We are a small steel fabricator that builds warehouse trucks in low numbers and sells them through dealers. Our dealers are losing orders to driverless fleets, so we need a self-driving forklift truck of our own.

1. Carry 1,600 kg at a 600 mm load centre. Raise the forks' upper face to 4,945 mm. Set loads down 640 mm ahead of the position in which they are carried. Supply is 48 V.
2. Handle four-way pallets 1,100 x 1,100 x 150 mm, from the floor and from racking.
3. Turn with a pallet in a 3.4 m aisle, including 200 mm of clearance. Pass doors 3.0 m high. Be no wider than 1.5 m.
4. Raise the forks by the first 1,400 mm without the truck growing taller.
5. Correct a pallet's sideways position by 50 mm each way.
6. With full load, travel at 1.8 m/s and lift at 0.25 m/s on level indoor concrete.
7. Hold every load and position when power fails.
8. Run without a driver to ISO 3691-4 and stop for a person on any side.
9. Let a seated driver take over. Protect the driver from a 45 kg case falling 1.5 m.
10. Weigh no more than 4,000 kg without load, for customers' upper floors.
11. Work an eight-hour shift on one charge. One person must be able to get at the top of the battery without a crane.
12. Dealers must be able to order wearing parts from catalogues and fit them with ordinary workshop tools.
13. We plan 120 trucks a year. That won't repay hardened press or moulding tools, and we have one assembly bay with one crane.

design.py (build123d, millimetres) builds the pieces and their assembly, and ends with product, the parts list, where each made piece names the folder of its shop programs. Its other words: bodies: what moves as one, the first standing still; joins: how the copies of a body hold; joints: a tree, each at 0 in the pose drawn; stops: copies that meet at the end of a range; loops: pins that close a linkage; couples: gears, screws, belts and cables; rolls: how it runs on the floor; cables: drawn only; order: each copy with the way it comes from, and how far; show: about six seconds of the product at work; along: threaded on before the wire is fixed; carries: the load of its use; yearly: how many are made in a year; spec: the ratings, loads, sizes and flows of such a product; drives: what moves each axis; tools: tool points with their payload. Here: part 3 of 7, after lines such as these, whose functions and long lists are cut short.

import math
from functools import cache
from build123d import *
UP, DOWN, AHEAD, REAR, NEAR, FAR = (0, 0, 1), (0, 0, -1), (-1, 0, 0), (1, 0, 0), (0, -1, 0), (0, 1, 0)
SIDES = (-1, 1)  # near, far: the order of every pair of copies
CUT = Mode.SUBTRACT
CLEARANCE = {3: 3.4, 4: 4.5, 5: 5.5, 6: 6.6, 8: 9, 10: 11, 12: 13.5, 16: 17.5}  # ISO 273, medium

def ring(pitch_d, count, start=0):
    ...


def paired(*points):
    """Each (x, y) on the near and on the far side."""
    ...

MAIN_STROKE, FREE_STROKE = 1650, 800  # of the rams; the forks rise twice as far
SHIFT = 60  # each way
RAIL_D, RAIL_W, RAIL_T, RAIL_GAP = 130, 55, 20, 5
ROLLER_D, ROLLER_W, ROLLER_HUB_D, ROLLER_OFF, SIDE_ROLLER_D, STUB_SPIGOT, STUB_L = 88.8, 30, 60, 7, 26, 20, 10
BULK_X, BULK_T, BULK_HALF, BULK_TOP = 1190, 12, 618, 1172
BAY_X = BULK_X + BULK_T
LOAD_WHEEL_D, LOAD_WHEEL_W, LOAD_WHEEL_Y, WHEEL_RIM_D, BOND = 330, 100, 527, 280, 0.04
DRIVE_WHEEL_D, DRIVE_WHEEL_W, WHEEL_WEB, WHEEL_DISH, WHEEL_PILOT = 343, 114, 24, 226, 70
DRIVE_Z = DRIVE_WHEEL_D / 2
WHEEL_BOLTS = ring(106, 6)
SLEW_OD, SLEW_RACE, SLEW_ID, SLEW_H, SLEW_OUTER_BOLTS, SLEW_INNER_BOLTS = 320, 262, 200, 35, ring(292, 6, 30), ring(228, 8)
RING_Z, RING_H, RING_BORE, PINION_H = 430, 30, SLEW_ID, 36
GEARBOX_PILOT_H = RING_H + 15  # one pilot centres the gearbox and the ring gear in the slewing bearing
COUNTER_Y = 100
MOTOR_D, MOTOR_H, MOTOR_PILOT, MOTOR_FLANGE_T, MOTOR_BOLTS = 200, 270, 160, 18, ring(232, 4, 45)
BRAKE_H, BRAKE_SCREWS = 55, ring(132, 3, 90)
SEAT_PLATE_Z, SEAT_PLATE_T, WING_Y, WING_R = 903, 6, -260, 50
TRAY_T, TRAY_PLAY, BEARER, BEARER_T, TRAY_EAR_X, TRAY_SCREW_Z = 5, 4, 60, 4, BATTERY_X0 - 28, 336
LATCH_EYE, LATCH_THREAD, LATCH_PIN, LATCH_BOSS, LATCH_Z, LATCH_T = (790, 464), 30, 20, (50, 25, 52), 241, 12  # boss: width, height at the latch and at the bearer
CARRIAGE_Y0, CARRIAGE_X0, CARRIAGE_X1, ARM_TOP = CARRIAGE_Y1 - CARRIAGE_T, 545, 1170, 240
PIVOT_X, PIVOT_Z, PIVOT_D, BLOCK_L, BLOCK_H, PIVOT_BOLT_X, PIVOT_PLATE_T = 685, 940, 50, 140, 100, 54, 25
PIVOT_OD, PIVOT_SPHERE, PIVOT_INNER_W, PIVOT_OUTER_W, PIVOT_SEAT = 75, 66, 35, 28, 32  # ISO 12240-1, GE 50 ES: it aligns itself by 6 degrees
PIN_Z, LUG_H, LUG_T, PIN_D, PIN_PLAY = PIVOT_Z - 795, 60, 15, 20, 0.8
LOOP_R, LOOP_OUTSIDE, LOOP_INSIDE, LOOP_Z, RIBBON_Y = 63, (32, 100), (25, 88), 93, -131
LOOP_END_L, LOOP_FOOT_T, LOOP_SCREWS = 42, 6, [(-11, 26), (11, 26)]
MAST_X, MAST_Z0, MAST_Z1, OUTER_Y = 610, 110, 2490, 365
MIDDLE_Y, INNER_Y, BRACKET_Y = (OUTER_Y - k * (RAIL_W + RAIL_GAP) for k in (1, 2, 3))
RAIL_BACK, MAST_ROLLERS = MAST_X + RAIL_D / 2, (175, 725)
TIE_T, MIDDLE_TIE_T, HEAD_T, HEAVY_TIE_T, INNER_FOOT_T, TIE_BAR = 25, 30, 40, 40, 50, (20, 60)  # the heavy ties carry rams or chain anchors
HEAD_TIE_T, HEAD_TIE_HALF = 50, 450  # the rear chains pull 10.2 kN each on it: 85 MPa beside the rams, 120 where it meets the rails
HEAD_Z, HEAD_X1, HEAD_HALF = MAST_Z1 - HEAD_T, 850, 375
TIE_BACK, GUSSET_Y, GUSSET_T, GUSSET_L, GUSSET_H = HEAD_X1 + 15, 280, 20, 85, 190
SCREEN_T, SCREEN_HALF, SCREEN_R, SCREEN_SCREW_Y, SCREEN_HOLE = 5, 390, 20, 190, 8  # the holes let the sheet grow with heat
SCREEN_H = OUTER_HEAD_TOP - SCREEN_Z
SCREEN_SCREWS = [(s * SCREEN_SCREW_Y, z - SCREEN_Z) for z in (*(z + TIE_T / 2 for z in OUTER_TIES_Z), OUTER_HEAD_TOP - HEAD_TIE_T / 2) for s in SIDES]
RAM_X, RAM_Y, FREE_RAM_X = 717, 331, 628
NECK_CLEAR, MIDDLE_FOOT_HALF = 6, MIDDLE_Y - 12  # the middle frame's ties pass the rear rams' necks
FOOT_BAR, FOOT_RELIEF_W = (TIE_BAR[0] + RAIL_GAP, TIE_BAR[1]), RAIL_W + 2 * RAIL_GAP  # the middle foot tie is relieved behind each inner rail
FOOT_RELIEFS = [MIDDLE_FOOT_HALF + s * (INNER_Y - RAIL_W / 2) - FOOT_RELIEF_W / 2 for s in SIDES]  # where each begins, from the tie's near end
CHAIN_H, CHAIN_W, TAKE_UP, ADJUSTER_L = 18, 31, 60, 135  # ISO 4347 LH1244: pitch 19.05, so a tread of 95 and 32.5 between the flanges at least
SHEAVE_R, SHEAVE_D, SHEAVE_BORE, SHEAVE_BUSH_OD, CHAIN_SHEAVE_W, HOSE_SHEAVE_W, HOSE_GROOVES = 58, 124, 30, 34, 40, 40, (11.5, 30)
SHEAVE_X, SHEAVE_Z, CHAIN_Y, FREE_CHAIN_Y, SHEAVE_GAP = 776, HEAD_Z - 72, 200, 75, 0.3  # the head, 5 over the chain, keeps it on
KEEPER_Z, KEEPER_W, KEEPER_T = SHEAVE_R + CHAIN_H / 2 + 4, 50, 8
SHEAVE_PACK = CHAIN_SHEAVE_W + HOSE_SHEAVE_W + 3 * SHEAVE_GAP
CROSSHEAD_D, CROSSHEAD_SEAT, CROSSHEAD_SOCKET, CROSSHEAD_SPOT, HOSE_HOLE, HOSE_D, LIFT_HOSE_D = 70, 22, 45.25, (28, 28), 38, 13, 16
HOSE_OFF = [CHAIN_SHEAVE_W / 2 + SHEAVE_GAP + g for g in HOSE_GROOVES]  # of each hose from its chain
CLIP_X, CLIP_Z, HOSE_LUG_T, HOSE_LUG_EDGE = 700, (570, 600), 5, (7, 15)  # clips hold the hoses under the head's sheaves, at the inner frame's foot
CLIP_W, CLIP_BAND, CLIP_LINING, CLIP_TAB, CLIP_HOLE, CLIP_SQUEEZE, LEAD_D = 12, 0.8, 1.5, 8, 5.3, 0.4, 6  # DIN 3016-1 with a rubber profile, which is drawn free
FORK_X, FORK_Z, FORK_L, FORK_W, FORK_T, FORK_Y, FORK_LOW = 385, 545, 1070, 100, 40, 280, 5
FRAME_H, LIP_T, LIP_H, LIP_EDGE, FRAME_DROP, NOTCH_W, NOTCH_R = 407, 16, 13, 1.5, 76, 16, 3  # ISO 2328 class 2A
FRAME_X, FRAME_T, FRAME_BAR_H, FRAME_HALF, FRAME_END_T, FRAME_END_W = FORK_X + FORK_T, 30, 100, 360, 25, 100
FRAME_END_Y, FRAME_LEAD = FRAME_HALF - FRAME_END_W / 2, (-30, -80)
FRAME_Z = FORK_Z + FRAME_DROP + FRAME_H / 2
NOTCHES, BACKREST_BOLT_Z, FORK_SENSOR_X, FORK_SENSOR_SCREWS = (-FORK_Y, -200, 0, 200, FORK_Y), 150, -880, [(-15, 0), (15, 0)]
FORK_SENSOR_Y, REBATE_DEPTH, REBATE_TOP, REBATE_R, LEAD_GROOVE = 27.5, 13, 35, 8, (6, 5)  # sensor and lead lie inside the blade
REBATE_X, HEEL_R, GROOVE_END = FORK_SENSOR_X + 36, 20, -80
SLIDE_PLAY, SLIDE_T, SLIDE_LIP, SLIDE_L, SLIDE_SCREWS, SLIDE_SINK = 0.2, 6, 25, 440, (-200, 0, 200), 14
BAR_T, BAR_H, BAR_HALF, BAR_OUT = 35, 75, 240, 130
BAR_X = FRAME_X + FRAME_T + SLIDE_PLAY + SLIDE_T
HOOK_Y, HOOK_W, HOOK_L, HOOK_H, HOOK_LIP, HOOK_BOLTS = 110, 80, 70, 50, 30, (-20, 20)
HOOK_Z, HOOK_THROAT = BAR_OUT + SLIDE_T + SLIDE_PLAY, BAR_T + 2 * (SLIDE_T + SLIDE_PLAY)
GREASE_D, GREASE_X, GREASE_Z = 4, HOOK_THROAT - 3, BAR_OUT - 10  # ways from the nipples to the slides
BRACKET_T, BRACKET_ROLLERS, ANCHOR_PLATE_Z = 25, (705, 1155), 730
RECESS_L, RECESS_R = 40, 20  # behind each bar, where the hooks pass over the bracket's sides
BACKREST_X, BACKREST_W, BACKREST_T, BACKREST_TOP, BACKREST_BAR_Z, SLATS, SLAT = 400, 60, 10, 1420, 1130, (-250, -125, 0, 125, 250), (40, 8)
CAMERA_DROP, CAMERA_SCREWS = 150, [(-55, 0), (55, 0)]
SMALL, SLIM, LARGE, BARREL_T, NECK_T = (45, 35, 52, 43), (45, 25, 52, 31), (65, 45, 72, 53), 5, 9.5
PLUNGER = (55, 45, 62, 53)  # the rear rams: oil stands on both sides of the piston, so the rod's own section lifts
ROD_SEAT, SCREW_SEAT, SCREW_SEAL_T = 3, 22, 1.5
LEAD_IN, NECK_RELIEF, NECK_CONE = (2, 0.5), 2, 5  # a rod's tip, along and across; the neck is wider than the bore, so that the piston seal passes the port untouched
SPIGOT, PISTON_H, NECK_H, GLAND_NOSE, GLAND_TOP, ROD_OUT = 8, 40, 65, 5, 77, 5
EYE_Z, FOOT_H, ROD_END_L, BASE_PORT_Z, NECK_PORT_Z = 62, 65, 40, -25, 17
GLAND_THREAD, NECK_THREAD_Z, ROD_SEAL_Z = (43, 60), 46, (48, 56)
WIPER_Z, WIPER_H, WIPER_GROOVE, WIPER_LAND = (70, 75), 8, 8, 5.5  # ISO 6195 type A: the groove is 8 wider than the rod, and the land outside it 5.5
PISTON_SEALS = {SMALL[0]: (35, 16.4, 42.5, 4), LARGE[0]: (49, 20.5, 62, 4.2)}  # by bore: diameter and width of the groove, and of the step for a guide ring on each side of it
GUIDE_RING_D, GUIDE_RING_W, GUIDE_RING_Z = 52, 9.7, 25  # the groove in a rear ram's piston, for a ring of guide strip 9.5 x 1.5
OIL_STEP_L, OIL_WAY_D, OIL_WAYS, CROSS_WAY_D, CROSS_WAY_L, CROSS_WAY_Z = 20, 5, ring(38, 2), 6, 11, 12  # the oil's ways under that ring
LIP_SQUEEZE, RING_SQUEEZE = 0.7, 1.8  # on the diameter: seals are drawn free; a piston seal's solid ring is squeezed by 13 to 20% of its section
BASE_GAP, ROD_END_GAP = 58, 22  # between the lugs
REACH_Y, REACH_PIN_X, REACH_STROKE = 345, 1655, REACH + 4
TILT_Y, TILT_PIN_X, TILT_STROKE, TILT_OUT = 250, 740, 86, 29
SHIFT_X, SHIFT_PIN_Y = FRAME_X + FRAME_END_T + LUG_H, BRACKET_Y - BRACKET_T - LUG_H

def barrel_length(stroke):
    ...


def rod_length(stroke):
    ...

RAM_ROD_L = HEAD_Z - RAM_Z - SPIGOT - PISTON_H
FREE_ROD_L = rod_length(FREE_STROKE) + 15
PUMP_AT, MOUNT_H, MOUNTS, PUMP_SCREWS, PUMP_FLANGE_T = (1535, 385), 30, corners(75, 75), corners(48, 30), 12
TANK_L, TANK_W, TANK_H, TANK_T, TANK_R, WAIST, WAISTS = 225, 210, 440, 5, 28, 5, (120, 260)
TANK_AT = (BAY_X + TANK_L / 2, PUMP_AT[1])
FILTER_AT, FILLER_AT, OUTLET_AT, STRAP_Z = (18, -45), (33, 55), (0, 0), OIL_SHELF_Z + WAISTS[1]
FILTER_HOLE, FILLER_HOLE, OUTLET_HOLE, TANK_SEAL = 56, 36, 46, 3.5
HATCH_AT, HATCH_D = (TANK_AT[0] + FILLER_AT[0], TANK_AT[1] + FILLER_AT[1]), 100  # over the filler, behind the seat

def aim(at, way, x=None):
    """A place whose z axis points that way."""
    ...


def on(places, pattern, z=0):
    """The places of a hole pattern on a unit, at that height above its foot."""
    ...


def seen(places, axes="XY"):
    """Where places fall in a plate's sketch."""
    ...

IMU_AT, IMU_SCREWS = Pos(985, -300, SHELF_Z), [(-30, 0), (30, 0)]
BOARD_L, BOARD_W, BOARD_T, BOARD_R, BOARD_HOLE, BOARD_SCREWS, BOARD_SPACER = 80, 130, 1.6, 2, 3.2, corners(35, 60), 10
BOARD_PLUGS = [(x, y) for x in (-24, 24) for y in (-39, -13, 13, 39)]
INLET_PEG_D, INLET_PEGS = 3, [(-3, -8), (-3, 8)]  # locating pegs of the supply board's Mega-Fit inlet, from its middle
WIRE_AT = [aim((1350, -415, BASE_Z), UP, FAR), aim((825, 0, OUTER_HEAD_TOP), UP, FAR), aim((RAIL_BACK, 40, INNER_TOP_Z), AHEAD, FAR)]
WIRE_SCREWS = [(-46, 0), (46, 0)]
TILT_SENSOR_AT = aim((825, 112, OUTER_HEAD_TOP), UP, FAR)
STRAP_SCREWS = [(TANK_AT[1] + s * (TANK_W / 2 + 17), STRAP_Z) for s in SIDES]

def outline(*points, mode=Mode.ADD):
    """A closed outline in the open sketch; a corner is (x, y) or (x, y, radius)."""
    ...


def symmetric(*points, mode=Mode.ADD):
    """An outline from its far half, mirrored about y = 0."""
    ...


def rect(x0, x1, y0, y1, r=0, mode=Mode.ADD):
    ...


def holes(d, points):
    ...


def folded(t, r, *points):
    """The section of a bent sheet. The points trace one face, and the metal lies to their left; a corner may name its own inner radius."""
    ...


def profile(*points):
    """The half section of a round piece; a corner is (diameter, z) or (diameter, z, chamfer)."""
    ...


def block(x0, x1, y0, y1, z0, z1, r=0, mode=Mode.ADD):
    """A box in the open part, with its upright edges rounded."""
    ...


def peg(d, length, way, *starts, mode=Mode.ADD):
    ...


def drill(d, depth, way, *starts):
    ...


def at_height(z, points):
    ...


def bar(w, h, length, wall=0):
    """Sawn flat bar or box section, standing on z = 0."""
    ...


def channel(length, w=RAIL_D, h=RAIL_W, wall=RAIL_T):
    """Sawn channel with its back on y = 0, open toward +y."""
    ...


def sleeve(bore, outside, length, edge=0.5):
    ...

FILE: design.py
def outer_tie(ram_hole, thickness, *arm):
    """A band round the back of the outer frame, clear of the frames that rise inside it. arm: its outer edge, from the rail's back on."""
    x = SHEAVE_X + SHEAVE_R
    with BuildPart() as p:
        with BuildSketch():
            symmetric((780, MIDDLE_Y + 7, 15), (RAIL_BACK, MIDDLE_Y + 7), (RAIL_BACK, OUTER_Y), (arm[0][0], OUTER_Y), *arm)
            holes(ram_hole, paired((RAM_X, RAM_Y)))
            holes(HOSE_HOLE, paired((x, CHAIN_Y + sum(HOSE_OFF) / 2)))
        extrude(amount=thickness)
        drill(6, 18, AHEAD, *[(TIE_BACK, s * SCREEN_SCREW_Y, thickness / 2) for s in SIDES])
    return p.part


def make_outer_tie():
    return outer_tie(PLUNGER[0] + 2 * BARREL_T + 2, TIE_T, (MAST_X - 10, OUTER_Y + 25, 10), (RAIL_BACK, OUTER_Y + 40, 40), (770, OUTER_Y + 40, 50), (TIE_BACK, MIDDLE_Y, 50))

def make_outer_head_tie():
    """Anchors the rear chains, and carries two sensors. Its arms swell round the rams, and are welded along the rails' whole backs."""
    with BuildPart() as p:
        add(outer_tie(PLUNGER[0] + 2 * NECK_T + 3, HEAD_TIE_T, (MAST_X - 55, OUTER_Y + 35, 10), (660, HEAD_TIE_HALF, 60), (780, HEAD_TIE_HALF, 60), (TIE_BACK, 340, 60)))
        drill(CLEARANCE[16], HEAD_TIE_T, UP, *at_height(0, paired((SHEAVE_X + SHEAVE_R, CHAIN_Y))))
        drill(6, 18, DOWN, *at_height(HEAD_TIE_T, seen(on(WIRE_AT[1], WIRE_SCREWS))))
        drill(5, 14, DOWN, *at_height(HEAD_TIE_T, seen(on(TILT_SENSOR_AT, IMU_SCREWS))))
    return p.part


def make_mast_screen():
    """Keeps the driver's hands from the ties and chains."""
    with BuildPart() as p:
        with BuildSketch():
            rect(-SCREEN_HALF, SCREEN_HALF, 0, SCREEN_H, SCREEN_R)
            holes(SCREEN_HOLE, SCREEN_SCREWS)
        extrude(amount=SCREEN_T)
    return p.part


def make_middle_foot_tie():
    """Its ends are welded to the middle rails' backs; the inner rails pass in front of its two reliefs."""
    face, half = FOOT_BAR[0] / 2, FOOT_BAR[1] / 2
    with BuildPart() as p:
        add(bar(*FOOT_BAR, 2 * MIDDLE_FOOT_HALF))
        for start in FOOT_RELIEFS:
            block(face - RAIL_GAP, face, -half, half, start, start + FOOT_RELIEF_W, mode=CUT)
    return p.part


def make_middle_tie():
    with BuildPart() as p:
        with BuildSketch():
            symmetric((745, INNER_Y + 17, 12), (RAIL_BACK, INNER_Y + 17), (RAIL_BACK, MIDDLE_Y - 7), (775, MIDDLE_Y - 7, 25))
            holes(PLUNGER[0] + 2 * (NECK_T + NECK_CLEAR), paired((RAM_X, RAM_Y)))
        extrude(amount=MIDDLE_TIE_T)
    return p.part


def make_mast_head():
    """The two rear rams push on its ears."""
    with BuildPart() as p:
        with BuildSketch():
            symmetric((745, INNER_Y + 10, 12), (RAIL_BACK, INNER_Y + 10), (RAIL_BACK, MIDDLE_Y), (RAIL_BACK + 6, MIDDLE_Y + 6), (RAIL_BACK + 6, HEAD_HALF), (HEAD_X1, HEAD_HALF))
            holes(CLEARANCE[16], paired((RAM_X, RAM_Y)))
        extrude(amount=HEAD_T)
    return p.part


def make_head_gusset():
    """Leads the moment of the chains from the head down into a rail's back."""
    with BuildPart() as p:
        with BuildSketch():
            outline((0, 0), (0, -GUSSET_H), (15, -GUSSET_H), (GUSSET_L, -15), (GUSSET_L, 0))
        extrude(amount=GUSSET_T)
    return p.part


def make_head_cheek():
    with BuildPart() as p:
        with BuildSketch():
            outline((650, MAST_Z1, 10), (HEAD_X1, MAST_Z1, 10), (HEAD_X1, MAST_Z1 - 100, 30), (710, MAST_Z1 - 200, 30), (650, MAST_Z1 - 200, 10))
        extrude(amount=10)
    return p.part


def make_sheave_bracket():
    top = HEAD_Z - SHEAVE_Z
    with BuildPart() as p:
        with BuildSketch():
            outline((-10, top), (-34, 15, 25), (-34, -34, 28), (34, -34, 28), (62, top))
            holes(SHEAVE_BORE, [(0, 0)])
        extrude(amount=LUG_T)
    return p.part


def make_inner_foot_tie():
    """Its tongue carries the centre ram, its ears the anchors of the rear chains."""
    x = SHEAVE_X - SHEAVE_R
    with BuildPart() as p:
        with BuildSketch():
            symmetric((FREE_RAM_X - 45, 48, 14), (608, 48, 10), (608, 150, 25), (RAIL_BACK, 150), (RAIL_BACK, INNER_Y - 4), (x - 2, INNER_Y - 4), (x - 2, CHAIN_Y + 20),
                      (x + 22, CHAIN_Y + 20, 12), (x + 22, CHAIN_Y - 19, 12), (x + 4, CHAIN_Y - 19), (x + 4, 100), (x + 17, 80))
            holes(CLEARANCE[12], [(FREE_RAM_X, 0)])
            holes(CLEARANCE[16], paired((x, CHAIN_Y)))
        extrude(amount=INNER_FOOT_T)
    return p.part


def make_hose_lug():
    """Stands on an inner rail's back, and carries two hose clips."""
    end, edge = HOSE_LUG_EDGE
    with BuildPart() as p:
        with BuildSketch():
            low, high = CLIP_Z[0] - edge, CLIP_Z[1] + edge
            outline((RAIL_BACK, low), (CLIP_X + end, low, 5), (CLIP_X + end, high, 5), (RAIL_BACK, high))
            holes(5, [(CLIP_X, z) for z in CLIP_Z])
        extrude(amount=HOSE_LUG_T)
    return p.part


def make_inner_tie():
    """Steadies the centre ram, and anchors the free-lift chains."""
    x = FREE_RAM_X + SHEAVE_R
    with BuildPart() as p:
        with BuildSketch():
            symmetric((FREE_RAM_X - 52, 51, 45), (x - 34, 51, 8), (x - 34, 150, 12), (RAIL_BACK, 150), (RAIL_BACK, INNER_Y - 4), (702, INNER_Y - 4, 10), (702, 170), (x + 34, 150, 10))
            holes(LARGE[0] + 2 * BARREL_T + 2, [(FREE_RAM_X, 0)])
            holes(CLEARANCE[16], paired((x, FREE_CHAIN_Y)))
            holes(HOSE_HOLE, paired((x, FREE_CHAIN_Y + sum(HOSE_OFF) / 2)))
        extrude(amount=HEAVY_TIE_T)
    return p.part


def make_inner_top_tie():
    half = INNER_Y - 4
    with BuildPart() as p:
        add(bar(*TIE_BAR, 2 * half))
        drill(6, TIE_BAR[0], REAR, *[(-TIE_BAR[0] / 2, 0, half + WIRE_AT[2].position.Y + y) for y, _ in WIRE_SCREWS])
    return p.part


def make_chain_sheave():
    w, tread, flange = CHAIN_SHEAVE_W, 2 * SHEAVE_R - CHAIN_H, (CHAIN_SHEAVE_W - CHAIN_W - 2) / 2
    with BuildPart() as p:
        revolve(profile((SHEAVE_BUSH_OD, 0, 0.5), (SHEAVE_D, 0, 1), (SHEAVE_D, flange), (tread, flange), (tread, w - flange), (SHEAVE_D, w - flange), (SHEAVE_D, w, 1), (SHEAVE_BUSH_OD, w, 0.5)))
    return p.part


def make_hose_sheave():
    grooves = [point for z, d in zip(HOSE_GROOVES, (LIFT_HOSE_D, HOSE_D)) for half, tread in [(d / 2 + 0.5, 2 * SHEAVE_R - d)]
               for point in ((SHEAVE_D, z - half), (tread, z - half), (tread, z + half), (SHEAVE_D, z + half))]
    with BuildPart() as p:
        revolve(profile((SHEAVE_BORE + 0.2, 0, 0.5), (SHEAVE_D, 0, 0.5), *grooves, (SHEAVE_D, HOSE_SHEAVE_W, 0.5), (SHEAVE_BORE + 0.2, HOSE_SHEAVE_W, 0.5)))
    return p.part


def make_chain_keeper():
    """Lies over the crosshead's sheaves, nearer to the chains than the flanges are high."""
    with BuildPart() as p:
        with BuildSketch():
            RectangleRounded(KEEPER_W, 2 * (FREE_CHAIN_Y - CHAIN_SHEAVE_W / 2 + SHEAVE_PACK), 6)
            holes(CLEARANCE[16], [(0, 0)])
        extrude(amount=KEEPER_T)
    return p.part


def make_keeper_spacer():
    return sleeve(CLEARANCE[16], CROSSHEAD_SPOT[0] - 1, KEEPER_Z - CROSSHEAD_SPOT[1])


def clip_end(d, z, groove, width):
    """The end of a pin from z on: a DIN 471 groove and a lead-in."""
    return [(d, z), (groove, z), (groove, z + width), (d, z + width), (d, z + width + 4, 1), (0, z + width + 4)]


def headed_pin(d, grip, groove, width):
    with BuildPart() as p:
        revolve(profile((0, -4), (d + 8, -4, 1), (d + 8, 0), (d, 0), *clip_end(d, grip + PIN_PLAY, groove, width)))
    return p.part


def make_sheave_pin():
    return headed_pin(SHEAVE_BORE - 0.1, SHEAVE_PACK + 2 * LUG_T, 28.6, 1.6)


def make_base_pin():
    return headed_pin(PIN_D - 0.1, BASE_GAP + 2 * LUG_T, 19, 1.3)


def make_rod_pin():
    return headed_pin(PIN_D - 0.1, ROD_END_GAP + 2 * LUG_T, 19, 1.3)


def make_crosshead():
    """Sits on the centre ram's rod, with a chain sheave and a hose sheave on each journal."""
    shoulder, d = FREE_CHAIN_Y - CHAIN_SHEAVE_W / 2 - SHEAVE_GAP, SHEAVE_BORE - 0.1
    end = [(CROSSHEAD_D, shoulder, 1), (d, shoulder), *clip_end(d, shoulder + SHEAVE_PACK, 28.6, 1.6)]
    with BuildPart() as p:
        revolve(profile(*[(d, -z, *c) for d, z, *c in reversed(end)], *end))
        drill(CROSSHEAD_SOCKET, CROSSHEAD_D / 2 - CROSSHEAD_SEAT, REAR, (-CROSSHEAD_D / 2, 0, 0))
        drill(CROSSHEAD_SPOT[0], CROSSHEAD_D / 2 - CROSSHEAD_SPOT[1], AHEAD, (CROSSHEAD_D / 2, 0, 0))
        drill(CLEARANCE[16], CROSSHEAD_D, REAR, (-CROSSHEAD_D / 2, 0, 0))
    return p.part


# ---------------------------------------------------------------- lift bracket, side shifter, forks


def bracket_side(notch):
    back, gap, land = BAR_X + BAR_T, BAR_OUT - BAR_H, BAR_OUT - SLIDE_LIP - 5
    low, high = (z - FRAME_Z for z in BRACKET_ROLLERS)
    half = lambda s: [(BAR_X, s * gap), (back, s * gap), (back, s * land), (back + RECESS_L, s * land, RECESS_R)]
    with BuildPart() as p:
        with BuildSketch(Pos(0, FRAME_Z)):
            outline(*half(1), (back + RECESS_L, 200, 40), (MAST_X - 45, high + 50, 30), (MAST_X + 55, high + 50, 30), (MAST_X + 55, low - 50, 30), (back + RECESS_L, low - 50, 20), *half(-1)[::-1])
            holes(STUB_SPIGOT, [(MAST_X, low), (MAST_X, high)])
            if notch:
                rect(BAR_X - 60, SHIFT_X + 40, -39, 39, 30, mode=CUT)
        extrude(amount=BRACKET_T)
    return p.part


def make_near_bracket_side():
    """Notched for the side-shift cylinder."""
    return bracket_side(True)


def make_far_bracket_side():
    return bracket_side(False)


def make_bracket_bar():
    with BuildPart() as p:
        add(bar(BAR_T, BAR_H, 2 * BAR_HALF))
        drill(6, 18, NEAR, *[(0, BAR_H / 2, BAR_HALF + y) for y in SLIDE_SCREWS])
    return p.part


def make_slide_strip():
    """Acetal channel over a bracket bar: the fork frame and its hooks slide on it."""
    with BuildPart() as p:
        add(channel(SLIDE_L, BAR_T + 2 * SLIDE_T, SLIDE_LIP + SLIDE_T, SLIDE_T))
        with Locations(*[aim((0, 0, SLIDE_L / 2 + y), NEAR) for y in SLIDE_SCREWS]):
            CounterSinkHole(CLEARANCE[6] / 2, SLIDE_SINK / 2, SLIDE_T, 90)
    return p.part


def make_anchor_plate():
    with BuildPart() as p:
        with BuildSketch():
            symmetric((BAR_X + BAR_T, BRACKET_Y - BRACKET_T), (600, BRACKET_Y - BRACKET_T), (600, 56, 8), (FREE_RAM_X - 58, 56, 20))
            holes(CLEARANCE[16], paired((FREE_RAM_X - SHEAVE_R, FREE_CHAIN_Y)))
        extrude(amount=TIE_T)
    return p.part


def make_frame_bar():
    """ISO 2328 class 2 hook bar, with its origin on the frame's middle line; the lower one is the upper one turned over."""
    top = FRAME_H / 2
    with BuildPart() as p:
        block(-FRAME_HALF, FRAME_HALF, top - FRAME_BAR_H, top, 0, FRAME_T)
        block(-FRAME_HALF, FRAME_HALF, top - LIP_H, top, LIP_T, FRAME_T, mode=CUT)  # the lip's back is square, not 20 degrees
        chamfer(p.edges().filter_by(Axis.X).group_by(Axis.Y)[-1], LIP_EDGE)
        with BuildSketch():
            for x in NOTCHES:
                rect(x - NOTCH_W / 2, x + NOTCH_W / 2, top - LIP_H + 1, top + 20, NOTCH_R)
        extrude(amount=LIP_T, mode=CUT)
        drill(CLEARANCE[16], FRAME_T, UP, *[(s * HOOK_Y + x, HOOK_Z + HOOK_H / 2, 0) for s in SIDES for x in HOOK_BOLTS])
        drill(5, FRAME_T, UP, *[(x, CAMERA_DROP, 0) for x, _ in CAMERA_SCREWS])
        drill(6, 10, UP, *[(s * HOOK_Y, GREASE_Z, 0) for s in SIDES])
        drill(GREASE_D, FRAME_T, UP, *[(s * HOOK_Y, GREASE_Z, 0) for s in SIDES])
        for s in SIDES:
            drill(12, 30, (-s, 0, 0), (s * FRAME_HALF, BACKREST_BOLT_Z, FRAME_T / 2))
    return p.part


def make_frame_end():
    """Stands between the two bars; the near one carries the shift cylinder's lugs, the far one its sensor."""
    half, (y, z) = FRAME_H / 2 - FRAME_BAR_H, FRAME_LEAD
    with BuildPart() as p:
        add(bar(FRAME_END_T, FRAME_END_W, 2 * half))
        drill(4, 14, AHEAD, *[(FRAME_END_T / 2, 0, half + dz) for dz, _ in FORK_SENSOR_SCREWS])
        drill(14, FRAME_END_T, AHEAD, (FRAME_END_T / 2, y, half + z))
    return p.part


def make_shift_hook():
    """Its grease way opens over the strip's rear edge, between the two faces that bear."""
    with BuildPart() as p:
        block(0, HOOK_L, -HOOK_W / 2, HOOK_W / 2, -HOOK_LIP, HOOK_H)
        block(0, HOOK_THROAT, -HOOK_W / 2, HOOK_W / 2, -HOOK_LIP, 0, mode=CUT)
        drill(16, 40, REAR, *[(0, y, HOOK_H / 2) for y in HOOK_BOLTS])
        drill(6, 10, DOWN, (GREASE_X, 0, HOOK_H))
        drill(GREASE_D, HOOK_H, DOWN, (GREASE_X, 0, HOOK_H))
    return p.part


def make_fork():
    """ISO 2328 class 2A, tested to ISO 2330: forged, with an upset heel and welded hooks. It comes with the sensor's pocket and the groove for its lead."""
    top, low, tail, back = FRAME_DROP + FRAME_H, FRAME_DROP - 2, FORK_T + LIP_T + 1, FORK_T + 42
    with BuildPart() as p:
        with BuildSketch():
            outline((-FORK_L, FORK_T - 12, 4), (-FORK_L, FORK_T, 4), (0, FORK_T, HEEL_R), (0, top + 40, 10), (back, top + 40, 15), (back, top - 11), (tail, top - 11), (tail, top), (FORK_T, top),
                    (FORK_T, low), (tail, low), (tail, low + 13), (back, low + 13), (back, low - 40, 15), (FORK_T, low - 40), (FORK_T, 0, 25), (-500, 0))
        extrude(amount=FORK_W)
        drill(12, 40, NEAR, (FORK_T + LIP_T / 2, top + 40, FORK_W / 2))
        with BuildSketch(Plane.XY.offset(FORK_W)):
            outline((-FORK_L - 1, 0), (REBATE_X, 0), (REBATE_X, REBATE_TOP, REBATE_R), (-FORK_L - 1, REBATE_TOP))
        extrude(amount=-REBATE_DEPTH, mode=CUT)
        with BuildSketch(Plane.XY.offset(FORK_W)):
            SlotCenterPoint(((FORK_SENSOR_X + GROOVE_END) / 2, FORK_SENSOR_Y), (GROOVE_END, FORK_SENSOR_Y), LEAD_GROOVE[0])
        extrude(amount=-LEAD_GROOVE[1], mode=CUT)
        drill(4, 14, DOWN, *[(FORK_SENSOR_X + x, FORK_SENSOR_Y, FORK_W - REBATE_DEPTH) for x, _ in FORK_SENSOR_SCREWS])
    return p.part


def make_backrest_hoop():
    y, z = FRAME_HALF + BACKREST_T, FRAME_Z - BACKREST_BOLT_Z - 30
    with BuildPart() as p:
        with BuildSketch(Plane.YZ.offset(BACKREST_X)):
            folded(BACKREST_T, 80, (y, z), (y, BACKREST_TOP), (-y, BACKREST_TOP), (-y, z))
        extrude(amount=BACKREST_W)
        drill(CLEARANCE[12], 2 * y, FAR, *[(FRAME_X + FRAME_T / 2, -y, FRAME_Z + s * BACKREST_BOLT_Z) for s in SIDES])
    return p.part


def make_backrest_bar():
    return bar(BACKREST_W, BACKREST_T, 2 * FRAME_HALF)


def make_backrest_slat():
    return bar(*SLAT, BACKREST_TOP - 2 * BACKREST_T - BACKREST_BAR_Z)


# ---------------------------------------------------------------- cylinders: the barrel starts at z = 0, ports look along +x, pins lie along y


def barrel(size, stroke):
    """Honed tube."""
    bore, d, length = size[0], size[0] + 2 * BARREL_T, barrel_length(stroke)
    with BuildPart() as p:
        revolve(profile((bore, 0), (d, 0), (d, length), (bore, length)))
    return p.part


def rod(size, length):
    """Hard-chromed bar, tapped M16 at both ends; its foot sits in the piston, and its tip has a lead-in for the gland's seals."""
    d, (along, aside) = size[1], LEAD_IN
    with BuildPart() as p:
        revolve(profile((0, -ROD_SEAT), (d, -ROD_SEAT), (d, length - along), (d - 2 * aside, length), (0, length)))
        drill(16, 40, UP, (0, 0, -ROD_SEAT))
        drill(16, 40, DOWN, (0, 0, length))
    return p.part


def cylinder_base(size, length):
    bore, d = size[0], size[0] + 2 * BARREL_T
    with BuildPart() as p:
        revolve(profile((0, -length), (d, -length, 2), (d, 0, 1), (bore - 0.1, 0), (bore - 0.1, SPIGOT, 1), (0, SPIGOT)))
        drill(11, SPIGOT - BASE_PORT_Z, DOWN, (0, 0, SPIGOT))
        drill(11, d / 2 + 6, AHEAD, (d / 2, 0, BASE_PORT_Z))
        drill(14, 16, AHEAD, (d / 2, 0, BASE_PORT_Z))  # port for a taper stud M14 x 1.5, DIN 3852 form C, which seals in its thread
    return p.part


def ram_foot(size):
    with BuildPart() as p:
        add(cylinder_base(size, FOOT_H))
        drill(12, 26, UP, (0, 0, -FOOT_H))
    return p.part


def neck(size):
    """Welded over the barrel's mouth; takes the gland and the rod-side port. Its cone of 15 degrees leads the piston seal in past the tube's edge."""
    bore, _, thread, _ = size
    socket, d = bore + 2 * BARREL_T + 0.2, bore + 2 * NECK_T
    with BuildPart() as p:
        revolve(profile((socket, -10, 0.5), (d, -10, 1), (d, NECK_H, 1), (thread, NECK_H), (thread, NECK_THREAD_Z), (thread + 0.5, NECK_THREAD_Z), (thread + 0.5, 41),
                        (bore + NECK_RELIEF, 41, 1), (bore + NECK_RELIEF, NECK_CONE), (bore - 0.2, 1), (bore - 0.2, 0), (socket, 0)))
        drill(14, d / 2, AHEAD, (d / 2, 0, NECK_PORT_Z))
    return p.part


def gland(size):
    """Iron, so that it is its own guide bush; grooves for the O-ring, the lip seal and the wiper, whose lip stands out through an open land."""
    bore, rod_d, thread, groove = size
    d, guide, land, seat, (start, end) = bore + 2 * NECK_T, rod_d + 0.1, rod_d + WIPER_LAND, bore + NECK_RELIEF, GLAND_THREAD
    with BuildPart() as p:
        revolve(profile((guide, GLAND_NOSE, 0.5), (bore - 4, GLAND_NOSE, 0.5), (bore - 4, 27), (seat - 0.1, 27, 1), (seat - 0.1, 31), (seat - 4.8, 31), (seat - 4.8, 35), (seat - 0.1, 35),
                        (seat - 0.1, start), (thread, start, 1), (thread, end), (thread - 3, end), (thread - 3, NECK_H), (d, NECK_H, 0.5), (d, GLAND_TOP, 1), (land, GLAND_TOP, 0.5),
                        (land, WIPER_Z[1]), (rod_d + WIPER_GROOVE, WIPER_Z[1]), (rod_d + WIPER_GROOVE, WIPER_Z[0]), (guide, WIPER_Z[0]),
                        (guide, ROD_SEAL_Z[1]), (groove, ROD_SEAL_Z[1]), (groove, ROD_SEAL_Z[0]), (guide, ROD_SEAL_Z[0])))
        drill(5, 6, DOWN, *at_height(GLAND_TOP, ring(d - 10, 2)))  # for a pin spanner
    return p.part


def about_middle(*points):
    """A piston's section, from one half of it: a corner is (diameter, distance from the middle)."""
    return [(d, PISTON_H / 2 - z) for d, z in points] + [(d, PISTON_H / 2 + z) for d, z in reversed(points)]


def seal_groove(bore, outside, tight=0):
    """The stepped groove of a double-acting piston seal, from that diameter down; tight: by how much the free seal is smaller than its floor."""
    floor, width, step, guide = PISTON_SEALS[bore]
    return about_middle((outside, width / 2 + guide), (step, width / 2 + guide), (step, width / 2), (floor - tight, width / 2))


def piston(size):
    """Centred on the rod's foot; runs on the guide rings of its seal."""
    d, seat = size[0] - 0.8, size[1] + 0.1
    with BuildPart() as p:
        revolve(profile((CLEARANCE[16], ROD_SEAT), (seat, ROD_SEAT), (seat, 0, 0.5), (d, 0, 1), *seal_groove(size[0], d),
                        (d, PISTON_H, 1), (26, PISTON_H, 0.5), (26, SCREW_SEAT), (CLEARANCE[16], SCREW_SEAT)))
    return p.part


def make_reach_barrel():
    return barrel(SMALL, REACH_STROKE)


def make_tilt_barrel():
    return barrel(SMALL, TILT_STROKE)


def make_shift_barrel():
    return barrel(SMALL, 2 * SHIFT)


def make_ram_barrel():
    return barrel(PLUNGER, MAIN_STROKE)


def make_centre_barrel():
    return barrel(LARGE, FREE_STROKE)


def make_reach_rod():
    return rod(SMALL, rod_length(REACH_STROKE))


def make_tilt_rod():
    return rod(SMALL, rod_length(TILT_STROKE))


def make_shift_rod():
    return rod(SLIM, rod_length(2 * SHIFT))


def make_ram_rod():
    return rod(PLUNGER, RAM_ROD_L)


def make_centre_rod():
    return rod(LARGE, FREE_ROD_L)


def make_cylinder_base():
    with BuildPart() as p:
        add(cylinder_base(SMALL, EYE_Z + 25))
        drill(PIN_D, BASE_GAP, FAR, (0, -BASE_GAP / 2, -EYE_Z))
    return p.part


def make_ram_foot():
    return ram_foot(PLUNGER)


def make_centre_foot():
    return ram_foot(LARGE)


def make_cylinder_neck():
    return neck(SMALL)


def make_ram_neck():
    return neck(PLUNGER)


def make_centre_neck():
    return neck(LARGE)


def make_gland():
    return gland(SMALL)


def make_shift_gland():
    return gland(SLIM)


def make_ram_gland():
    return gland(PLUNGER)


def make_centre_gland():
    return gland(LARGE)


def make_piston():
    return piston(SMALL)


def make_shift_piston():
    return piston(SLIM)


def make_ram_piston():
    """Guides the rod's foot and ends the stroke. It has no seal: the oil passes under its guide ring by two drilled ways."""
    d, seat, step, groove_end = PLUNGER[0] - 0.8, PLUNGER[1] + 0.1, PLUNGER[0] - 4, GUIDE_RING_Z + GUIDE_RING_W
    with BuildPart() as p:
        revolve(profile((CLEARANCE[16], ROD_SEAT), (seat, ROD_SEAT), (seat, 0, 0.5), (step, 0, 0.5), (step, OIL_STEP_L), (d, OIL_STEP_L, 0.5),
                        (d, GUIDE_RING_Z), (GUIDE_RING_D, GUIDE_RING_Z), (GUIDE_RING_D, groove_end), (d, groove_end),
                        (d, PISTON_H, 1), (26, PISTON_H, 0.5), (26, SCREW_SEAT), (CLEARANCE[16], SCREW_SEAT)))
        drill(OIL_WAY_D, PISTON_H - CROSS_WAY_Z, DOWN, *at_height(PISTON_H, OIL_WAYS))
        for s in SIDES:
            drill(CROSS_WAY_D, CROSS_WAY_L, (-s, 0, 0), (s * step / 2, 0, CROSS_WAY_Z))
    return p.part


def make_centre_piston():
    return piston(LARGE)


# ---------------------------------------------------------------- oil tank and boards


def tank_body(inset):
    """Two waists stiffen it; the strap lies in the upper one."""
    half = 15 + inset * math.tan(math.radians(22.5))
    rows = [(inset, 0), *[(z + dz, depth) for z in WAISTS for dz, depth in ((-half - WAIST, 0), (-half, WAIST), (half, WAIST), (half + WAIST, 0))], (TANK_H - inset, 0)]
    with BuildPart() as p:
        for z, depth in rows:
            with BuildSketch(Plane.XY.offset(z)):
                RectangleRounded(TANK_L - 2 * (inset + depth), TANK_W - 2 * (inset + depth), TANK_R - inset - depth)
        loft(ruled=True)
        fillet(p.faces().filter_by(Axis.Z).edges(), 16 - inset)
    return p.part


def make_oil_tank():
    """Rotationally moulded, 18 litres; the cylinders take 8.6, and the level shows through its wall."""
    with BuildPart() as p:
        add(tank_body(0))
        add(tank_body(TANK_T), mode=CUT)
        drill(FILTER_HOLE, TANK_T, DOWN, (*FILTER_AT, TANK_H))
        drill(FILLER_HOLE, TANK_T, DOWN, (*FILLER_AT, TANK_H))
        drill(OUTLET_HOLE, TANK_T, UP, (*OUTLET_AT, 0))
    return p.part


def make_tank_strap():
    x, (y0, y1), r = TANK_AT[0] + TANK_L / 2 - WAIST, (TANK_AT[1] + s * (TANK_W / 2 - WAIST) for s in SIDES), TANK_R - WAIST
    with BuildPart() as p:
        with BuildSketch(Plane.XY.offset(STRAP_Z - 15)):
            folded(2, 2.5, (BAY_X, y1 + 34), (BAY_X, y1), (x, y1, r), (x, y0, r), (BAY_X, y0), (BAY_X, y0 - 34))
        extrude(amount=30)
        drill(CLEARANCE[6], 2, REAR, *[(BAY_X, y, z) for y, z in STRAP_SCREWS])
    return p.part


def bare_board():
    with BuildPart() as p:
        with BuildSketch():
            RectangleRounded(BOARD_L, BOARD_W, BOARD_R)
            holes(BOARD_HOLE, BOARD_SCREWS)
        extrude(amount=BOARD_T)
    return p.part


def make_supply_board():
    """Shares out the 24 V rail through its fuses."""
    with BuildPart() as p:
        add(bare_board())
        x, y = BOARD_PLUGS[0]
        drill(INLET_PEG_D, BOARD_T, UP, *[(x + dx, y + dy, 0) for dx, dy in INLET_PEGS])
    return p.part


def make_valve_board():
    """Sets the current in the eight proportional valve coils on orders from the CAN bus."""
    return bare_board()


# ---------------------------------------------------------------- standard parts

BEARING_RACE, SPOUT = 56, (22, 0, 20)
HEX_HEADS = {6: (10, 4), 8: (13, 5.3), 10: (16, 6.4), 12: (18, 7.5), 16: (24, 10)}  # ISO 4017: across flats, height
SOCKET_HEADS = {3: (5.5, 2.5), 4: (7, 3), 5: (8.5, 4), 6: (10, 5), 8: (13, 6), 10: (16, 8), 12: (18, 10), 16: (24, 14)}  # ISO 4762: diameter, key
BUTTON_HEADS = {4: (7.6, 2.2, 2.5), 5: (9.5, 2.75, 3), 6: (10.5, 3.3, 4), 8: (14, 4.4, 5)}  # ISO 7380: diameter, height, key


def hexagon(flats, z0, z1, mode=Mode.ADD):
    corner = flats / math.sqrt(3)
    add(Solid.extrude(Face(Wire.make_polygon(at_height(z0, ring(2 * corner, 6)))), (0, 0, z1 - z0)), mode=mode)


@cache
def hex_bolt(d, length):
    with BuildPart() as p:
        revolve(profile((0, -length), (d, -length, 0.6), (d, 0), (0, 0)))
        hexagon(HEX_HEADS[d][0], 0, HEX_HEADS[d][1])
    return p.part


@cache
def cap_screw(d, length):
    head, key = SOCKET_HEADS[d]
    with BuildPart() as p:
        revolve(profile((0, -length), (d, -length, min(0.6, 0.12 * d)), (d, 0), (head, 0), (head, d, 0.1 * d), (0, d)))
        hexagon(key, 0.45 * d, d, CUT)
    return p.part


@cache
def button_screw(d, length):
    head, height, key = BUTTON_HEADS[d]
    with BuildPart() as p:
        revolve(profile((0, -length), (d, -length, min(0.6, 0.12 * d)), (d, 0), (head, 0), (head, 0.15 * height), (0.9 * head, 0.45 * height), (1.3 * key, height), (0, height)))
        hexagon(key, 0.4 * height, height, CUT)
    return p.part


def countersunk_screw(d, length):
    with BuildPart() as p:
        revolve(profile((0, -length), (d, -length, 0.6), (d, -0.62 * d), (2.24 * d, 0), (0, 0)))
        hexagon(4, -0.44 * d, 0, CUT)
    return p.part


def nut(d, flats, height):
    with BuildPart() as p:
        hexagon(flats, 0, height)
        drill(d, height, UP, (0, 0, 0))
    return p.part


def spacer(d, flats, length, stud):
    """Hexagon spacer: a stud below, a tapped hole above."""
    with BuildPart() as p:
        hexagon(flats, 0, length)
        peg(d, stud, DOWN, (0, 0, 0))
        drill(d, 2.5 * d, DOWN, (0, 0, length))
    return p.part


def circlip(groove, back, lug, thickness):
    """DIN 471: widest at its back, with two lugs for the pliers."""
    eyes = paired((groove / 2 + lug / 2 - 0.3, 3))
    with BuildPart() as p:
        with BuildSketch():
            with Locations((-back / 4, 0)):
                Circle(groove / 2 + 0.75 * back)
            rect(0, groove / 2 + lug, -5, 5, 1.5)
            holes(groove, [(0, 0)])
            holes(2, eyes)
            rect(0, groove, -1, 1, mode=CUT)
        extrude(amount=thickness)
    return p.part


def o_ring(bore, cord):
    with BuildPart() as p:
        Torus((bore + cord) / 2, cord / 2)
    return p.part

def rod_seal(size):
    """U-cup, open toward the oil."""
    _, bore, _, outside = size
    middle, width = (bore + outside) / 2, ROD_SEAL_Z[1] - ROD_SEAL_Z[0]
    with BuildPart() as p:
        revolve(profile((bore - LIP_SQUEEZE, 0), (middle - 1.5, 0), (middle, width / 3), (middle + 1.5, 0), (outside + LIP_SQUEEZE, 0), (outside + LIP_SQUEEZE, width / 2), (outside, width),
                        (bore, width), (bore - LIP_SQUEEZE, width / 2)))
    return p.part


def wiper(size):
    """Its heel snaps into the gland's groove, and its lip scrapes the rod outside the gland."""
    rod_d = size[1]
    heel, outside = WIPER_Z[1] - WIPER_Z[0], rod_d + WIPER_GROOVE + LIP_SQUEEZE
    with BuildPart() as p:
        revolve(profile((rod_d + 1.5, 0), (outside, 0), (outside, heel), (rod_d + WIPER_LAND - 0.5, heel), (rod_d + 1, WIPER_H), (rod_d - LIP_SQUEEZE, WIPER_H),
                        (rod_d - LIP_SQUEEZE, WIPER_H - 1), (rod_d + 1.5, heel - 1)))
    return p.part


def piston_seal(bore):
    """Double-acting compact seal, the same both ways: a rubber ring with three lips, between two back-up rings and two guide rings."""
    lip = bore + RING_SQUEEZE
    with BuildPart() as p:
        revolve(profile(*seal_groove(bore, bore, LIP_SQUEEZE), *about_middle((bore, 5.5), (lip, 4.5), (lip, 3.5), (bore, 2.5), (lip, 1))[::-1]))
    return p.part


def make_guide_ring():
    with BuildPart() as p:
        with BuildSketch():
            Circle((PLUNGER[0] - 0.1) / 2)
            holes(GUIDE_RING_D, [(0, 0)])
            rect(-1, 1, 0, PLUNGER[0], mode=CUT)
        extrude(amount=GUIDE_RING_W - 0.2)
    return p.part


def grommet(hole, thickness):
    flange = hole + (7 if hole > 30 else 3)
    with BuildPart() as p:
        revolve(profile((hole - 7, -2, 1), (flange, -2, 1), (flange, 0), (hole, 0), (hole, thickness), (flange, thickness), (flange, thickness + 2, 1), (hole - 7, thickness + 2, 1)))
    return p.part


def edge_trim(w, h, r, thickness):
    """Rubber channel round the edge of a window."""
    with BuildPart() as p:
        block(-w / 2, w / 2, -h / 2, h / 2, 0, thickness, r)
        for z in (-2, thickness):
            block(-w / 2 - 3, w / 2 + 3, -h / 2 - 3, h / 2 + 3, z, z + 2, r + 3)
        block(3 - w / 2, w / 2 - 3, 3 - h / 2, h / 2 - 3, -2, thickness + 2, r - 3, mode=CUT)
    return p.part


def make_hatch_plug():
    t = SEAT_PLATE_T
    with BuildPart() as p:
        revolve(profile((HATCH_D - 7, -2), (HATCH_D + 3, -2, 1), (HATCH_D + 3, 0), (HATCH_D, 0), (HATCH_D, t), (HATCH_D + 10, t), (HATCH_D + 10, t + 3, 1), (0, t + 3), (0, t), (HATCH_D - 7, t)))
    return p.part


def hose_bush(t):
    """Grips two hoses in a tie of that thickness, so that they draw over their sheave."""
    with BuildPart() as p:
        revolve(profile((0, -2), (HOSE_HOLE + 3, -2, 1), (HOSE_HOLE + 3, 0), (HOSE_HOLE + 0.6, 0), (HOSE_HOLE + 0.6, t), (HOSE_HOLE + 3, t), (HOSE_HOLE + 3, t + 2, 1), (0, t + 2)))
        for s, d in zip(SIDES, (LIFT_HOSE_D, HOSE_D)):
            drill(d, t + 4, UP, (0, s * (HOSE_GROOVES[1] - HOSE_GROOVES[0]) / 2, -2))
    return p.part


def clip_eye(d):
    """The middle of a clip's loop, from its screw hole."""
    r = d / 2 + CLIP_LINING + CLIP_BAND
    return Vector(CLIP_TAB + r, 0, r)


def hose_clip(d):
    """P-clip: its doubled tab lies on z = 0, and the hose runs along y."""
    eye = clip_eye(d)
    with BuildPart() as p:
        with BuildSketch(Plane.XZ):
            rect(-CLIP_W / 2, eye.X, 0, 2 * CLIP_BAND)
            with Locations((eye.X, eye.Z)):
                Circle(eye.Z)
            holes(d - CLIP_SQUEEZE, [(eye.X, eye.Z)])
        extrude(amount=CLIP_W / 2, both=True)
        drill(CLIP_HOLE, 2 * CLIP_BAND, UP, (0, 0, 0))
    return p.part


def make_sheave_bush():
    return sleeve(SHEAVE_BORE, SHEAVE_BUSH_OD + 0.06, CHAIN_SHEAVE_W)


def make_grease_nipple():
    """DIN 71412 A."""
    with BuildPart() as p:
        hexagon(7, 0, 3)
        revolve(profile((0, -5.5), (6, -5.5, 0.5), (6, 3), (4.5, 5), (6.5, 8), (4, 10.5), (0, 10.5)))
    return p.part


def key(width, length):
    """DIN 6885 A, standing along z."""
    with BuildPart() as p:
        with BuildSketch(Plane.YZ):
            SlotOverall(length, width, rotation=90)
        extrude(amount=width)
    return p.part


def make_roller_hub():
    """The fixed part of a combined roller, in one piece with its stud: a pilot places it, and a fillet round the stud holds it with the side roller along the track. Its origin is on the carrier's face."""
    reach, top, r = RAIL_W + RAIL_GAP - RAIL_T - 0.2, ROLLER_OFF + ROLLER_W, SIDE_ROLLER_D / 2
    with BuildPart() as p:
        with BuildSketch(Plane.YZ):
            with Locations((0, reach - r)):
                Circle(r)
        extrude(amount=9, both=True)
        revolve(profile((0, -STUB_L), (STUB_SPIGOT - 0.1, -STUB_L, 1), (STUB_SPIGOT - 0.1, 0), (ROLLER_HUB_D, 0), (ROLLER_HUB_D, top), (0, top)))
    return p.part


def make_roller_tyre():
    return sleeve(ROLLER_HUB_D, ROLLER_D, ROLLER_W, 1.5)


def make_pivot_inner_ring():
    with BuildPart() as p:
        Sphere(PIVOT_SPHERE / 2)
        Box(PIVOT_OD, PIVOT_OD, PIVOT_INNER_W, mode=Mode.INTERSECT)
        Cylinder(PIVOT_D / 2, PIVOT_INNER_W, mode=CUT)
    return p.part


def make_pivot_outer_ring():
    """A groove and a hole lead the grease to the sphere."""
    d, half = PIVOT_OD + 0.03, PIVOT_OUTER_W / 2
    with BuildPart() as p:
        revolve(profile((0, -half), (d, -half, 1), (d, -2), (d - 2, -2), (d - 2, 2), (d, 2), (d, half, 1), (0, half)))
        Sphere(PIVOT_SPHERE / 2 + 0.04, mode=CUT)
        drill(3, PIVOT_OD / 2, FAR, (0, 0, 0))
    return p.part


def tyre(diameter, width):
    with BuildPart() as p:
        revolve(profile((WHEEL_RIM_D + BOND, 0), (diameter, 0, 6), (diameter, width, 6), (WHEEL_RIM_D + BOND, width)))
    return p.part


def make_rod_end():
    with BuildPart() as p:
        peg(50, ROD_END_GAP - 2, FAR, (0, 1 - ROD_END_GAP / 2, ROD_END_L))
        block(-14, 14, -10, 10, 8, ROD_END_L - 15)
        hexagon(27, 0, 8)
        peg(16, 28, DOWN, (0, 0, 0))
        drill(PIN_D, ROD_END_GAP, FAR, (0, -ROD_END_GAP / 2, ROD_END_L))
    return p.part


def port_fitting(*spouts):
    """M14 x 1.5 taper stud, with a 24 degree cone on each spout."""
    with BuildPart() as p:
        peg(14, 8, DOWN, (0, 0, 0))
        hexagon(17, 0, 6)
        block(-9, 9, -9, 9, 6, 29, 3)
        for way in spouts:
            peg(16, SPOUT[0], way, (0, 0, SPOUT[2]))
        drill(8, 33, UP, (0, 0, -8))
        for way in spouts:
            drill(7, SPOUT[0], way, (0, 0, SPOUT[2]))
    return p.part


def make_breather():
    with BuildPart() as p:
        peg(14, 8, DOWN, (0, 0, 0))
        hexagon(17, 0, 6)
    return p.part


def make_bleed_valve():
    """Shut in use; lets the air out of a rear ram's top."""
    with BuildPart() as p:
        peg(14, 8, DOWN, (0, 0, 0))
        hexagon(17, 0, 6)
        hexagon(8, 6, 12)
        peg(6, 8, UP, (0, 0, 12))
    return p.part


def chain_anchor(shank):
    """Its origin lies under the clevis; the shank points down."""
    half = CHAIN_W / 2
    with BuildPart() as p:
        block(-9, 9, -half, half, 0, 38, 2)
        block(-9, 9, 6 - half, half - 6, 14, 38, mode=CUT)
        peg(8, CHAIN_W, FAR, (0, -half, 28))
        peg(16, shank, DOWN, (0, 0, 0))
    return p.part


def make_buffer():
    with BuildPart() as p:
        revolve(profile((0, -10), (8, -10, 0.6), (8, 0), (36, 0), (36, BULK_X - CARRIAGE_X1, 3), (0, BULK_X - CARRIAGE_X1)))
    return p.part


def make_chain_bracket():
    """An end of the energy chain; the hoses are tied in it."""
    (w, h), (inner_w, inner_h), half = LOOP_OUTSIDE, LOOP_INSIDE, LOOP_END_L / 2
    with BuildPart() as p:
        block(-half, half, -w / 2, w / 2, 0, h)
        block(-half, half, w / 2, LOOP_SCREWS[0][1] + 10, 0, LOOP_FOOT_T)
        block(-half, half, -inner_w / 2, inner_w / 2, (h - inner_h) / 2, (h + inner_h) / 2, mode=CUT)
        drill(CLEARANCE[5], LOOP_FOOT_T, UP, *at_height(0, LOOP_SCREWS))
    return p.part


def make_rubber_mount():
    with BuildPart() as p:
        revolve(profile((0, 0), (40, 0), (40, 3), (34, MOUNT_H / 2), (40, MOUNT_H - 3), (40, MOUNT_H), (0, MOUNT_H)))
        peg(8, 10, DOWN, (0, 0, 0))
        drill(8, 12, DOWN, (0, 0, MOUNT_H))
    return p.part


def make_index_plunger():
    with BuildPart() as p:
        revolve(profile((0, -50), (8, -50, 1), (8, -38), (12, -38), (12, 0), (19, 0), (19, 6), (10, 6), (10, 14), (26, 18), (26, 28, 3), (0, 28)))
    return p.part


def make_tray_latch():
    """Index plunger, drawn in its rest position; a quarter turn of the knob lets the pin drop 20."""
    body = LATCH_BOSS[1] + TRAY_T - 1
    with BuildPart() as p:
        revolve(profile((0, -body - 1), (LATCH_PIN, -body - 1, 0.5), (LATCH_PIN, -body), (LATCH_THREAD, -body, 1), (LATCH_THREAD, 0), (26, 0), (26, 48), (40, 54), (40, 74, 4), (0, 74)))
        hexagon(36, 0, 16)
    return p.part


def make_battery_shim():
    """Drops over its screw, between the tray's side and the battery."""
    with BuildPart() as p:
        with BuildSketch():
            rect(-11, 11, -11, 11, 2)
            with Locations((0, -6)):
                SlotCenterToCenter(12, CLEARANCE[8], rotation=90, mode=CUT)
        extrude(amount=TRAY_PLAY)
    return p.part


# ---------------------------------------------------------------- bought units of the drive


def make_slewing_outer_ring():
    with BuildPart() as p:
        add(sleeve(SLEW_RACE, SLEW_OD, SLEW_H, 1))
        drill(12, 28, DOWN, *at_height(SLEW_H, SLEW_OUTER_BOLTS))
    return p.part


def make_slewing_inner_ring():
    with BuildPart() as p:
        add(sleeve(SLEW_ID, SLEW_RACE, SLEW_H, 1))
        with Locations(*at_height(SLEW_H, SLEW_INNER_BOLTS)):
            CounterBoreHole(CLEARANCE[10] / 2, 9, 11, SLEW_H)
    return p.part


def make_gearbox_case():
    """Helical stage above the wheel, spiral bevel stage beside it; its origin is on the floor, on the steering axis."""
    with BuildPart() as p:
        with BuildSketch(Plane.XY.offset(350)):
            Circle(75)
            with Locations((0, COUNTER_Y)):
                Circle(87)
            rect(-75, 75, 0, COUNTER_Y)
        extrude(amount=62)
        peg(255, 18, DOWN, (0, 0, RING_Z))
        revolve(profile((0, RING_Z), (RING_BORE - 0.02, RING_Z), (RING_BORE - 0.02, RING_Z + GEARBOX_PILOT_H, 1), (0, RING_Z + GEARBOX_PILOT_H)))
        block(-58, 58, 64, 145, DRIVE_Z, 350, 20)
        peg(200, 96, FAR, (0, 64, DRIVE_Z))
        peg(150, 128, FAR, (0, 42, DRIVE_Z))
        peg(14, 7, FAR, *[(x, 160, DRIVE_Z + z) for x, z in ring(176, 8, 22.5)])
        drill(160, 40, UP, (0, COUNTER_Y, 362))
        drill(50, 40, UP, (0, 0, 362))
        drill(40.1, 80, UP, (0, 0, 402))
        drill(170, 40, UP, (0, 0, RING_Z + 10))
        drill(35.1, 110, DOWN, (0, COUNTER_Y, 362))
        drill(182, 74, FAR, (0, 76, DRIVE_Z))
        drill(60.1, 120, FAR, (0, 42, DRIVE_Z))
        drill(10, 18, DOWN, *at_height(RING_Z, SLEW_INNER_BOLTS))
    return p.part


def make_gearbox_input():
    with BuildPart() as p:
        revolve(profile((0, 362.1), (44, 362.1), (44, 401.9), (40, 401.9), (40, 445, 1), (0, 445)))
        with BuildSketch(Plane.XY.offset(445)):
            Circle(12)
            rect(9, 13, -12, 12, mode=CUT)
        extrude(amount=-38, mode=CUT)
    return p.part


def make_gearbox_countershaft():
    with BuildPart() as p:
        revolve(profile((0, DRIVE_Z + 60), (26, DRIVE_Z + 60), (35, DRIVE_Z + 88), (35, 363), (60, 363), (60, 368), (155.6, 368), (155.6, 398), (0, 398)))
    return p.part


def make_gearbox_output():
    with BuildPart() as p:
        revolve(profile((0, -8), (WHEEL_PILOT - 0.05, -8, 1), (WHEEL_PILOT - 0.05, WHEEL_WEB / 2), (140, WHEEL_WEB / 2), (140, 41, 1), (60, 41), (60, 124), (120, 124),
                        (120, 114), (176, 118), (176, 135), (60, 135), (60, 160), (0, 160)))
        drill(12, 26, UP, *at_height(WHEEL_WEB / 2, WHEEL_BOLTS))
    return p.part


def motor_frame(d, z0, height):
    """The frame of an upright induction motor in the open part: stator stack, slotted end shield, tie rods and three studs."""
    peg(d, height - z0 - 50, UP, (0, 0, z0))
    peg(d + 12, 50, DOWN, (0, 0, height))
    with Locations((0, 0, height - 25)), PolarLocations(d / 2 + 6, 20, 9):
        Box(14, 12, 32, mode=CUT)
    peg(6, height - z0 - 40, UP, *at_height(z0, ring(d + 10, 4)))
    peg(18, 12, UP, *at_height(height - 50, ring(d + 10, 4)))
    peg(16, 14, UP, *at_height(height, [(-d / 2 + 10, 0)] + paired((-d / 2 + 15, 30))))


def make_traction_motor():
    with BuildPart() as p:
        peg(254, MOTOR_FLANGE_T, UP, (0, 0, 0))
        peg(MOTOR_PILOT - 0.05, 6, DOWN, (0, 0, 0))
        motor_frame(MOTOR_D, MOTOR_FLANGE_T, MOTOR_H)
        drill(121, MOTOR_H - 60, UP, (0, 0, 25))
        drill(30.1, MOTOR_H + 6, DOWN, (0, 0, MOTOR_H))
        drill(CLEARANCE[10], MOTOR_FLANGE_T, UP, *at_height(0, MOTOR_BOLTS))
        drill(6, 16, DOWN, *at_height(MOTOR_H, BRAKE_SCREWS))
    return p.part
